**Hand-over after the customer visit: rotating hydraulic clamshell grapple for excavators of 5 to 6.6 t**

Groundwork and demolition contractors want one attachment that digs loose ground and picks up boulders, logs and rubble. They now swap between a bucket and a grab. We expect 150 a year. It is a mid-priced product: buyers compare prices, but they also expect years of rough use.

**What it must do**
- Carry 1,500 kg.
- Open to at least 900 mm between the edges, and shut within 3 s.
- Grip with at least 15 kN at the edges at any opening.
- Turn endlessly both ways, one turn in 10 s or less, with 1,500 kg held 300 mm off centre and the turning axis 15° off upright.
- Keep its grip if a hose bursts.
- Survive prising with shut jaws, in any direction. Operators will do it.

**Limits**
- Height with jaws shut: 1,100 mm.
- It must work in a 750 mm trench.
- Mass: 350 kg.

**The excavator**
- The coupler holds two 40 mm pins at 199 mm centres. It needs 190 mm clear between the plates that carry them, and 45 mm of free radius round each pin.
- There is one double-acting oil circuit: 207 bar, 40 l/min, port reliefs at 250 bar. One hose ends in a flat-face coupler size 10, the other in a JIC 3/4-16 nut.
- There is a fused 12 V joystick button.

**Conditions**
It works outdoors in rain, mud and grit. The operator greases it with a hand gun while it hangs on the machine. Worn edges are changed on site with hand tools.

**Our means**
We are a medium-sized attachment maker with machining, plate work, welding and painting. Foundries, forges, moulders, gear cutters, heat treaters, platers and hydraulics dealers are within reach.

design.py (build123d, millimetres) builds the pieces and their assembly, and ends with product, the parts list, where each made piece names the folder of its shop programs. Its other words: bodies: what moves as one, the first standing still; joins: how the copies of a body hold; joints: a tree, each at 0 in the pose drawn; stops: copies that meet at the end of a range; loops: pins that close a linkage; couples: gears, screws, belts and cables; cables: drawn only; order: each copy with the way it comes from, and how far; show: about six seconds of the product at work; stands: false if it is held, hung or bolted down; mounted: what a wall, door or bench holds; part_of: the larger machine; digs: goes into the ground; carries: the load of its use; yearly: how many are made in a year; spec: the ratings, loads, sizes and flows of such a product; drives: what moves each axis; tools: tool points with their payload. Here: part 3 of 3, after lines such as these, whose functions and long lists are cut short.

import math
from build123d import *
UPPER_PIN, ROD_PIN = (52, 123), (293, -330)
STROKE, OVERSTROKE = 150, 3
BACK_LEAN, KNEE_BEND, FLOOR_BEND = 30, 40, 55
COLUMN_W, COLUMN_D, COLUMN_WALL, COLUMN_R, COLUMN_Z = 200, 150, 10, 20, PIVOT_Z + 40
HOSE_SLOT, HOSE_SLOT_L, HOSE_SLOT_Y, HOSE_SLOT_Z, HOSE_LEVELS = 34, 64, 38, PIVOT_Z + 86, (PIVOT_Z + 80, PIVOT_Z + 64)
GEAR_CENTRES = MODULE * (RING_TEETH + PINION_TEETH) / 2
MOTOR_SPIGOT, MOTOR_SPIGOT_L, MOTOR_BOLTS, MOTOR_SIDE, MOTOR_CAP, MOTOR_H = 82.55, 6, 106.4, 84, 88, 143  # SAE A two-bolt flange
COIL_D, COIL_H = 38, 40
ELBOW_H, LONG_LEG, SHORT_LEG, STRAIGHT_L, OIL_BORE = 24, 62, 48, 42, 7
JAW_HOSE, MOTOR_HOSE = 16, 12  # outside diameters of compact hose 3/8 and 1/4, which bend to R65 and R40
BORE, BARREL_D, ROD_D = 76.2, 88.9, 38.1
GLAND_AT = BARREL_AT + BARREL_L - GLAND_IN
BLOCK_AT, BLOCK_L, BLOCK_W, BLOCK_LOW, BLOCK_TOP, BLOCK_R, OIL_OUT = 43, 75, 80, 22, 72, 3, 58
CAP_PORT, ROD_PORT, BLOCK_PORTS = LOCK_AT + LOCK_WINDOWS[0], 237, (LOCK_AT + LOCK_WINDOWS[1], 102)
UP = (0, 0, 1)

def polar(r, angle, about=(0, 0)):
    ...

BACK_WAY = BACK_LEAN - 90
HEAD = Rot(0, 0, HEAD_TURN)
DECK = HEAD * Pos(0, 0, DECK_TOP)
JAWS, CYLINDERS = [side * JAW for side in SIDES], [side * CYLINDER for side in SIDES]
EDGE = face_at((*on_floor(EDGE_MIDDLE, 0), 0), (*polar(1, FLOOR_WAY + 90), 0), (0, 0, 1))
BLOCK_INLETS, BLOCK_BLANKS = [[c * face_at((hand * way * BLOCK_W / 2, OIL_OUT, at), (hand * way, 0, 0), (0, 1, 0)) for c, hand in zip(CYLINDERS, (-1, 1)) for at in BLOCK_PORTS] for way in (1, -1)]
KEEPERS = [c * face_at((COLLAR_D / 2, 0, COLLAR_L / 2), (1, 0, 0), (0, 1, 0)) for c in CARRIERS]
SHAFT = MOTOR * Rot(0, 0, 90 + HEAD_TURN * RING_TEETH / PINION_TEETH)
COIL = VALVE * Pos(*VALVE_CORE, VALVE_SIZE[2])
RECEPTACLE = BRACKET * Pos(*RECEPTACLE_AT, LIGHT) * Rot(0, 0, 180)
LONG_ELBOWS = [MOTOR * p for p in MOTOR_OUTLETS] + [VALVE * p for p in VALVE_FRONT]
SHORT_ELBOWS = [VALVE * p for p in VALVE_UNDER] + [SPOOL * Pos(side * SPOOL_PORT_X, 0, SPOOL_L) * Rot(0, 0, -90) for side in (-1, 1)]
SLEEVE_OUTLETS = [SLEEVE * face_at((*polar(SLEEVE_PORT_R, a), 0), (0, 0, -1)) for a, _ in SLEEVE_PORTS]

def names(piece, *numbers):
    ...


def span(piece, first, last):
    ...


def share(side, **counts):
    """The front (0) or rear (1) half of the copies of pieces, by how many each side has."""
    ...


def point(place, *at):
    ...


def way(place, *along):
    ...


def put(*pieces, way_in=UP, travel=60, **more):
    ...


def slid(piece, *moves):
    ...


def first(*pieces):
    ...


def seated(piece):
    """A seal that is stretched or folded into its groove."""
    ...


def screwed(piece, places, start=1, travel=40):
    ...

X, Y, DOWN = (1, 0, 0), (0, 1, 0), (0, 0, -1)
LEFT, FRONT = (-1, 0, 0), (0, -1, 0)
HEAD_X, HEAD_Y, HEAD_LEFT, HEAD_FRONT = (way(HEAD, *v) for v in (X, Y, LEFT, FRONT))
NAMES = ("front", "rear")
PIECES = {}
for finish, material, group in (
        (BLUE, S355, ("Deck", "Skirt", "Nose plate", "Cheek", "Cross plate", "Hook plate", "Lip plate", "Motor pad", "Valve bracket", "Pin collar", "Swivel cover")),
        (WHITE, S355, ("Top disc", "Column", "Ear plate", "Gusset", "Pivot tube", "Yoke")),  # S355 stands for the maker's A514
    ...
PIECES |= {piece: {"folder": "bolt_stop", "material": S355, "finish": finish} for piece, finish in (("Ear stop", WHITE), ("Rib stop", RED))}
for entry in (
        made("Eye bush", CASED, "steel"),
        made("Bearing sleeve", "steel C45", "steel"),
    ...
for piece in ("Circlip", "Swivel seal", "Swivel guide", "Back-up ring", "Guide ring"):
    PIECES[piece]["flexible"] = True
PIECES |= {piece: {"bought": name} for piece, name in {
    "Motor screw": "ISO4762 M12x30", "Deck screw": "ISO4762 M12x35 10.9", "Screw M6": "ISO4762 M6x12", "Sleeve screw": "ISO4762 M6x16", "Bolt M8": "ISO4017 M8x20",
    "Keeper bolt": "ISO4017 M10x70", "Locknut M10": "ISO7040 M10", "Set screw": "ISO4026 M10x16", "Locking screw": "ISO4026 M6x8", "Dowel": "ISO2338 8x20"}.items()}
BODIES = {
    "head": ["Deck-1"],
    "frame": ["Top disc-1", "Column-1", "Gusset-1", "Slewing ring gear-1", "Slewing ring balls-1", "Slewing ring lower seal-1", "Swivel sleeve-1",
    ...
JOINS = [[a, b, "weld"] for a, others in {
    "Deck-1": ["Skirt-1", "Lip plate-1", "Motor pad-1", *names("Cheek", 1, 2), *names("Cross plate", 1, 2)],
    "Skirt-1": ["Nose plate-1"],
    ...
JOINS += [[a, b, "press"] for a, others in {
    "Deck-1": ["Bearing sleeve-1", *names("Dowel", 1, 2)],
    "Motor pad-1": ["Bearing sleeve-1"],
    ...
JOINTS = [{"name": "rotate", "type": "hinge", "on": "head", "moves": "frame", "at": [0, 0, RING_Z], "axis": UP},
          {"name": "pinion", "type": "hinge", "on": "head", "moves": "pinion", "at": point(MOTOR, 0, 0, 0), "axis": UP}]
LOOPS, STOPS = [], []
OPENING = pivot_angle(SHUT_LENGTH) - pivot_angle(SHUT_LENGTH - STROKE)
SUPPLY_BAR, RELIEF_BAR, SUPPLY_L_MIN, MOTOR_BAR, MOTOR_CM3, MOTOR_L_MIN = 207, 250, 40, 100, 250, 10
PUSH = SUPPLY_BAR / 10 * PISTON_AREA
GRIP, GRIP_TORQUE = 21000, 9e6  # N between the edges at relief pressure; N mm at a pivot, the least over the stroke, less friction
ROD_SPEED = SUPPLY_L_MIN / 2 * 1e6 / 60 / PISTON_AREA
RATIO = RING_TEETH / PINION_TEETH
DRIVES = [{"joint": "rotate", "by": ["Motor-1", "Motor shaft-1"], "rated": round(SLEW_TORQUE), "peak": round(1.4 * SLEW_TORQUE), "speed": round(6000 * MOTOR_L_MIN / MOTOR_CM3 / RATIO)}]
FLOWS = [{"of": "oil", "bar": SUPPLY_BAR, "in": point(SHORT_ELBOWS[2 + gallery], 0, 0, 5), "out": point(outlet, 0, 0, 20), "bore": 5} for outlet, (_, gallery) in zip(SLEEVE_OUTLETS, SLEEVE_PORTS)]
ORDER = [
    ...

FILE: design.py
    {"group": "head weldment", "steps": [
        first("Deck-1"), put("Skirt-1", way_in=DOWN), put("Nose plate-1", way_in=DOWN), put("Motor pad-1"), put(*names("Cross plate", 1, 2)), put("Lip plate-1"),
        put(*names("Cheek", 1, 2), travel=90), put("Hook plate-1"), put(*names("Pin collar", 1, 2), way_in=HEAD_Y), put("Valve bracket-1", way_in=HEAD_FRONT),
        put(*names("Dowel", 1, 2), way_in=DOWN)]},
    put("@head weldment", travel=90), slid("Angle nipple-1", (0, 0, 10), way(HEAD, 0, 60, 0)), put("Grease nipple-1", travel=10), put(*span("Deck screw", 1, 16), travel=40),
    put("Swivel cover-1", travel=130), put(*span("Screw M6", 1, 4)), put(*names("Short elbow", 3, 4)),
    {"group": "slewing drive", "steps": [
        {"group": "pinion", "steps": [first("Bearing sleeve-1"), put("Pinion bearing outer-1", "Pinion bearing inner-1"), put("Circlip-1"), put("Pinion-1", way_in=DOWN)]},
        first("Motor-1", "Motor shaft-1"), put("Key-1", way_in=way(SHAFT, *X)), put("@pinion", way_in=DOWN, travel=70), put("End washer-1", way_in=DOWN), put("Bolt M8-1", way_in=DOWN)]},
    put("@slewing drive", travel=200), put(*names("Motor screw", 1, 2), travel=180),
    {"group": "selector", "steps": [
        first("Selector valve-1"), put("Selector coil-1"), put("Locknut M10-3"), put("Coupler-1"), put(*names("Short elbow", 1, 2), way_in=DOWN)]},
    put("@selector", travel=150), put(*names("Bolt M8", 2, 3), way_in=HEAD_X), put("Receptacle-1", way_in=HEAD_X), put("Screw M6-5", way_in=HEAD_X), put("Supply elbow-1", way_in=DOWN, travel=20),
    put(*names("Restrictor", 1, 2), way_in=HEAD_FRONT), put(*span("Long elbow", 1, 4), way_in=HEAD_FRONT),
    put(*names("Carrier pin", 1, 2), way_in=HEAD_Y, travel=280), *screwed("Keeper bolt", KEEPERS, travel=80),
    put("Locknut M10-1", way_in=HEAD_X, travel=20), put("Locknut M10-2", way_in=HEAD_LEFT, travel=20)]

for side, name in enumerate(NAMES):
    jaw, cylinder, n = JAWS[side], CYLINDERS[side], side + 1
    plates, lugs, ribs = names(f"{name.title()} side plate", 1, 2), share(side, Lug=2), share(side, Rib=2)
    bosses, rib_bosses, nut_guards, base_bushes = share(side, Pivot_boss=2), share(side, Rib_boss=2), share(side, Nut_guard=5), names("Bush", 3 + 2 * n, 4 + 2 * n)
    inlets, plugs, (piston_screw, eye_screw) = names("Straight end", 3 + 2 * n, 4 + 2 * n), share(side, Port_plug=2), share(side, Locking_screw=2)
    lock_valve = share(side, Lock_valve=1, Lock_valve_head_seal=1, Lock_valve_load_seal=1, Lock_valve_pilot_seal=1)
    gland_seals = [f"Back-up ring-{n}", *share(side, Gland_seal=1, Rod_seal=1, Wiper=1)]
    shell, flange, tube, eye, stop = f"Shell-{n}", f"Top flange-{n}", f"Barrel-{n}", f"Rod eye-{n}", f"Rib stop-{n}"
    BODIES[f"{name} jaw"] = [*plates, *lugs, *ribs, *bosses, *rib_bosses, *nut_guards, stop, f"Cylinder bolt-{2 * n}", f"Nut washer-{4 + 2 * n}", f"Pin nut-{4 + 2 * n}",
                             *names("Thrust washer", 7 + 2 * n, 8 + 2 * n), *share(side, Shell=1, Top_flange=1, Edge=1, Edge_bolt=5, Edge_washer=5, Edge_nut=5),
                             *share(side, Pivot_pin=1, Set_screw=2, Nut_washer=2, Pin_nut=2, Dirt_seal=2)]
    BODIES[f"{name} barrel"] = [*base_bushes, *inlets, *plugs, *lock_valve, *gland_seals, f"Grease nipple-{5 + n}",
                                *share(side, Barrel=1, Base_cap=1, Base_tube=1, Valve_block=1, Feed_pipe=1, Port_boss=1, Guard=1, Gland=1)]
    BODIES[f"{name} rod"] = [f"Grease nipple-{7 + n}", *share(side, Rod=1, Piston=1, Piston_seal=1, Guide_ring=1, Rod_eye=1, Eye_bush=1, Locking_screw=2)]

    JOINS += [[a, b, "weld"] for a, b in (
        *((shell, other) for other in (flange, *plates, *lugs, *ribs, *nut_guards)), *((flange, other) for other in plates + lugs),
        *zip(bosses, plates), *zip(bosses, lugs), *zip(rib_bosses, ribs), (stop, ribs[1 - side]),
        *((tube, other) for other in share(side, Base_cap=1, Valve_block=1, Port_boss=1, Guard=1)),
        share(side, Base_cap=1, Base_tube=1), share(side, Feed_pipe=1, Valve_block=1), share(side, Feed_pipe=1, Port_boss=1))]
    JOINS += [*([bush, f"Base tube-{n}", "press"] for bush in base_bushes), [f"Eye bush-{n}", eye, "press"]]

    across, back, along, out = way(jaw, 0, 0, 1), way(jaw, 0, 0, -1), way(cylinder, 0, 0, 1), way(cylinder, 0, 1, 0)
    against, outward = way(cylinder, 0, 0, -1), way(jaw, *polar(1, BACK_LEAN), 0)
    JOINTS += [{"name": f"{name} jaw", "type": "hinge", "on": "frame", "moves": f"{name} jaw", "at": point(jaw, 0, 0, 0), "axis": across, "range": [0, round(OPENING, 2)]},
               {"name": f"{name} barrel", "type": "hinge", "on": "frame", "moves": f"{name} barrel", "at": point(cylinder, 0, 0, 0), "axis": across},
               {"name": f"{name} rod", "type": "slide", "on": f"{name} barrel", "moves": f"{name} rod", "at": point(cylinder, 0, 0, GLAND_AT), "axis": along, "range": [-STROKE, 0]}]
    LOOPS += [{"between": [f"{name} rod", f"{name} jaw"], "at": point(jaw, *ROD_PIN, 0), "axis": across}]
    # Each range ends where the edges meet; with the other jaw open, a jaw goes 1.7 degrees further, until its piston meets the gland
    STOPS += [{"joint": f"{name} rod", "at": 0, "between": [f"Edge-{n}", f"Edge-{3 - n}"]},
              {"joint": f"{name} rod", "at": -STROKE, "between": [f"Piston-{n}", f"Base cap-{n}"]}]
    DRIVES += [{"joint": f"{name} rod", "by": [tube, f"Piston-{n}"], "rated": round(PUSH), "peak": round(PUSH * RELIEF_BAR / SUPPLY_BAR), "speed": round(ROD_SPEED),
                "brake": True}]  # figures are for shutting, and the brake is the lock valve, which holds against opening

    FLOWS += [{"of": "oil", "bar": SUPPLY_BAR, "in": point(BLOCK_INLETS[2 * side + line], 0, 0, 20), "out": point(cylinder, 0, BORE / 2 - 5, port), "bore": 5}
              for line, port in enumerate((CAP_PORT, ROD_PORT))]

    below, above = way(jaw * EDGE, 0, 0, 1), way(jaw * EDGE, 0, 0, -1)
    ORDER += [
        {"group": f"{name} jaw", "steps": [
            first(shell), put(flange, way_in=way(jaw, *polar(-1, BACK_WAY), 0)), put(*ribs, way_in=way(jaw, 1, 0, 0)),
            *(slid(boss, way(jaw, 0, 0, run), way(jaw, 100, 0, 0)) for boss, run in zip(rib_bosses, (-17, 17))),
            put(stop, way_in=X), put(*nut_guards, way_in=above), put(lugs[0], way_in=across, travel=70), put(lugs[1], way_in=back, travel=70),
            put(bosses[0], way_in=across, travel=90), put(bosses[1], way_in=back, travel=90), put(plates[0], way_in=across), put(plates[1], way_in=back),
            put(f"Edge-{n}", way_in=below), put(*share(side, Edge_bolt=5), way_in=below), put(*share(side, Edge_washer=5), way_in=above), put(*share(side, Edge_nut=5), way_in=above)]},
        put(f"@{name} jaw", way_in=way(jaw, 1, 0, 0), travel=300), put(*share(side, Thrust_washer=2), way_in=UP, travel=80), put(f"Pivot pin-{n}", way_in=LEFT, travel=640),
        *(put(f"{piece}-{2 * n - end}", way_in=way_in) for piece in ("Nut washer", "Pin nut") for end, way_in in ((1, across), (0, back))),
        put(*share(side, Set_screw=2), way_in=outward),
        {"group": f"{name} rod", "steps": [
            {"group": f"{name} gland", "steps": [first(f"Gland-{n}"), *map(seated, gland_seals)]},
            {"group": f"{name} eye", "steps": [first(eye), put(f"Eye bush-{n}", way_in=across), put(f"Grease nipple-{7 + n}", way_in=out)]},
            first(f"Rod-{n}"), put(f"@{name} gland", way_in=against, travel=90), put(f"@{name} eye", way_in=along), put(f"Piston-{n}", way_in=against),
            put(piston_screw, way_in=out), put(eye_screw, way_in=way(cylinder, 0, -1, 0)), *map(seated, share(side, Piston_seal=1, Guide_ring=1))]},
        {"group": f"{name} cylinder", "steps": [
            first(tube), put(f"Port boss-{n}", way_in=out), slid(f"Feed pipe-{n}", way(cylinder, 0, 0, -10), way(cylinder, 0, 40, 0)),
            slid(f"Valve block-{n}", way(cylinder, 0, 0, -8), way(cylinder, 0, 60, 0)), put(f"Guard-{n}", way_in=out),
            put(f"Base cap-{n}", way_in=against), put(f"Base tube-{n}", way_in=against),
            put(base_bushes[0], way_in=across), put(base_bushes[1], way_in=back), put(*lock_valve, way_in=against, travel=70), put(*plugs, way_in=X), put(*inlets, way_in=LEFT),
            put(f"Grease nipple-{5 + n}", way_in=out), put(f"@{name} rod", way_in=along, travel=100)]},
        put(f"@{name} cylinder", way_in=way(jaw, 1, 0, 0), travel=250),
        put(*names("Thrust washer", 3 + 2 * n, 4 + 2 * n, 7 + 2 * n, 8 + 2 * n), way_in=way(jaw, *polar(1, 35), 0), travel=60), *map(seated, share(side, Dirt_seal=2)),
        put(*share(side, Cylinder_bolt=2), way_in=X, travel=195), *(put(*names(piece, 3 + 2 * n, 4 + 2 * n), way_in=LEFT) for piece in ("Nut washer", "Pin nut"))]


def hose_end(body, place, leg, leaving):
    """Where a hose leaves or enters the ferrule of an elbow, or with no leg of a straight end."""
    at, axis = ((leg, 0, ELBOW_H), X) if leg else ((0, 0, STRAIGHT_L), UP)
    return [body, point(place, *at), way(place, *[v if leaving else -v for v in axis])]


def hose(*through, d=JAW_HOSE, finish="black rubber"):
    return {"d": d, "finish": finish, "through": list(through)}


# Oil: one double-acting circuit of the excavator, 207 bar and 40 l/min with port reliefs at 250 bar, comes in at the coupler and the supply elbow.
#   Selector at rest: two hoses to the swivel's spool, and four from its sleeve to the lock valves of the cylinders.
#   The lock valves are counterbalance valves: a jaw that is prised open gives way at 250 bar, which is 23 kN at its edge.
#   Selector energised: two hoses to the motor, whose restrictors pass about 8 l/min when it works at 100 bar, and 11 when it idles; its reliefs open at 140.
# Current: 12 V, 2.5 A from the excavator's fused joystick button, through the receptacle and a two-core 1.5 mm2 lead to the selector's coil.
# The excavator's hydraulic lockout is the stop; the lock valves then keep the grip.
LOOP_X, SLEEVING_D = 175, 38
LOOP_Y = -GEAR_CENTRES - MOTOR_CAP / 2 - ELBOW_H
CABLES = [hose(hose_end("head", LONG_ELBOWS[k], LONG_LEG, True), ["head", point(DECK, *low), HEAD_X], hose_end("head", LONG_ELBOWS[k + 2], LONG_LEG, False), d=MOTOR_HOSE)
          for k, low in enumerate(((-4, LOOP_Y - 16, -7), (15, LOOP_Y - 2, 33)))]
CABLES += [hose(hose_end("head", SHORT_ELBOWS[k], SHORT_LEG, True), hose_end("head", SHORT_ELBOWS[k + 2], SHORT_LEG, False)) for k in (0, 1)]
for side, name in enumerate(NAMES):
    sign = 2 * side - 1
    level, inlet = sum(HOSE_LEVELS) / 2, point(CYLINDERS[side], 0, OIL_OUT, sum(BLOCK_PORTS) / 2)[1:]

    def loop(rise):
        return [["frame", [-COLUMN_W / 2 - 4, sign * HOSE_SLOT_Y, level + rise], LEFT], ["frame", [-LOOP_X, sign * (HOSE_SLOT_Y + 8), level + rise], LEFT],
                [f"{name} barrel", [-LOOP_X, inlet[0], inlet[1] + rise], X]]

    for line, outlet in enumerate(((1, 3), (0, 2))[side]):
        start = hose_end("frame", SLEEVE_OUTLETS[outlet], 0, True)
        CABLES += [hose(start, *loop(HOSE_LEVELS[start[1][0] > 0] - level), hose_end(f"{name} barrel", BLOCK_INLETS[2 * side + line], 0, False))]
    CABLES += [hose(*loop(0), [f"{name} barrel", [-BLOCK_W / 2 - STRAIGHT_L, *inlet], X], d=SLEEVING_D, finish="black fabric")]
CABLES += [hose(["head", point(COIL, COIL_D / 2 + 6, 0, COIL_H - 12), HEAD_X], ["head", point(RECEPTACLE, 16, -22, 9), DOWN], d=6)]

product = {
    "name": "Rotating hydraulic clamshell grapple",
    "yearly": 150,  # an estimate
    "part_of": "excavator",
    "stands": False,
    "mounted": names("Carrier pin", 1, 2),
    "digs": [name for piece in ("Edge", "Front side plate", "Rear side plate") for name in names(piece, 1, 2)],
    "pieces": PIECES,
    "bodies": BODIES,
    "joins": JOINS,
    "joints": JOINTS,
    "loops": LOOPS,
    "stops": STOPS,
    "couples": [{"follows": "pinion", "drive": "rotate", "ratio": -RATIO, "between": ["Pinion-1", "Slewing ring gear-1"]}],
    "drives": DRIVES,
    "tools": [{"on": f"Edge-{side + 1}", "at": point(jaw * EDGE, 0, 0, 0), "payload_kg": 750} for side, jaw in enumerate(JAWS)],
    "carries": [{"on": names("Shell", 1, 2), "newtons": 14700}],
    "cables": CABLES,
    "order": ORDER,
    "show": [{"move": {"front rod": -STROKE, "rear rod": -STROKE}, "seconds": 2}, {"move": {"rotate": 90}, "seconds": 1.2}, {"move": {"front rod": 0, "rear rod": 0}, "seconds": 2},
             {"move": {"rotate": 360}, "seconds": 3}],
    "spec": {"grams": 318000, "volts": 12, "flows": FLOWS,
             "work": [{"drive": f"{name} rod", "by": "fluid", "out": f"{name} jaw", "travel": 68, "newtons": GRIP_TORQUE, "rated": round(PUSH)} for name in NAMES],
             "loads": [*({"in": vessel, "bar": RELIEF_BAR} for vessel in ("Barrel-1", "Barrel-2", "Swivel sleeve-1")),
                       *({"on": f"Edge-{side + 1}", "newtons": GRIP, "way": way(jaw, 1, 0, 0)} for side, jaw in enumerate(JAWS))]},
}
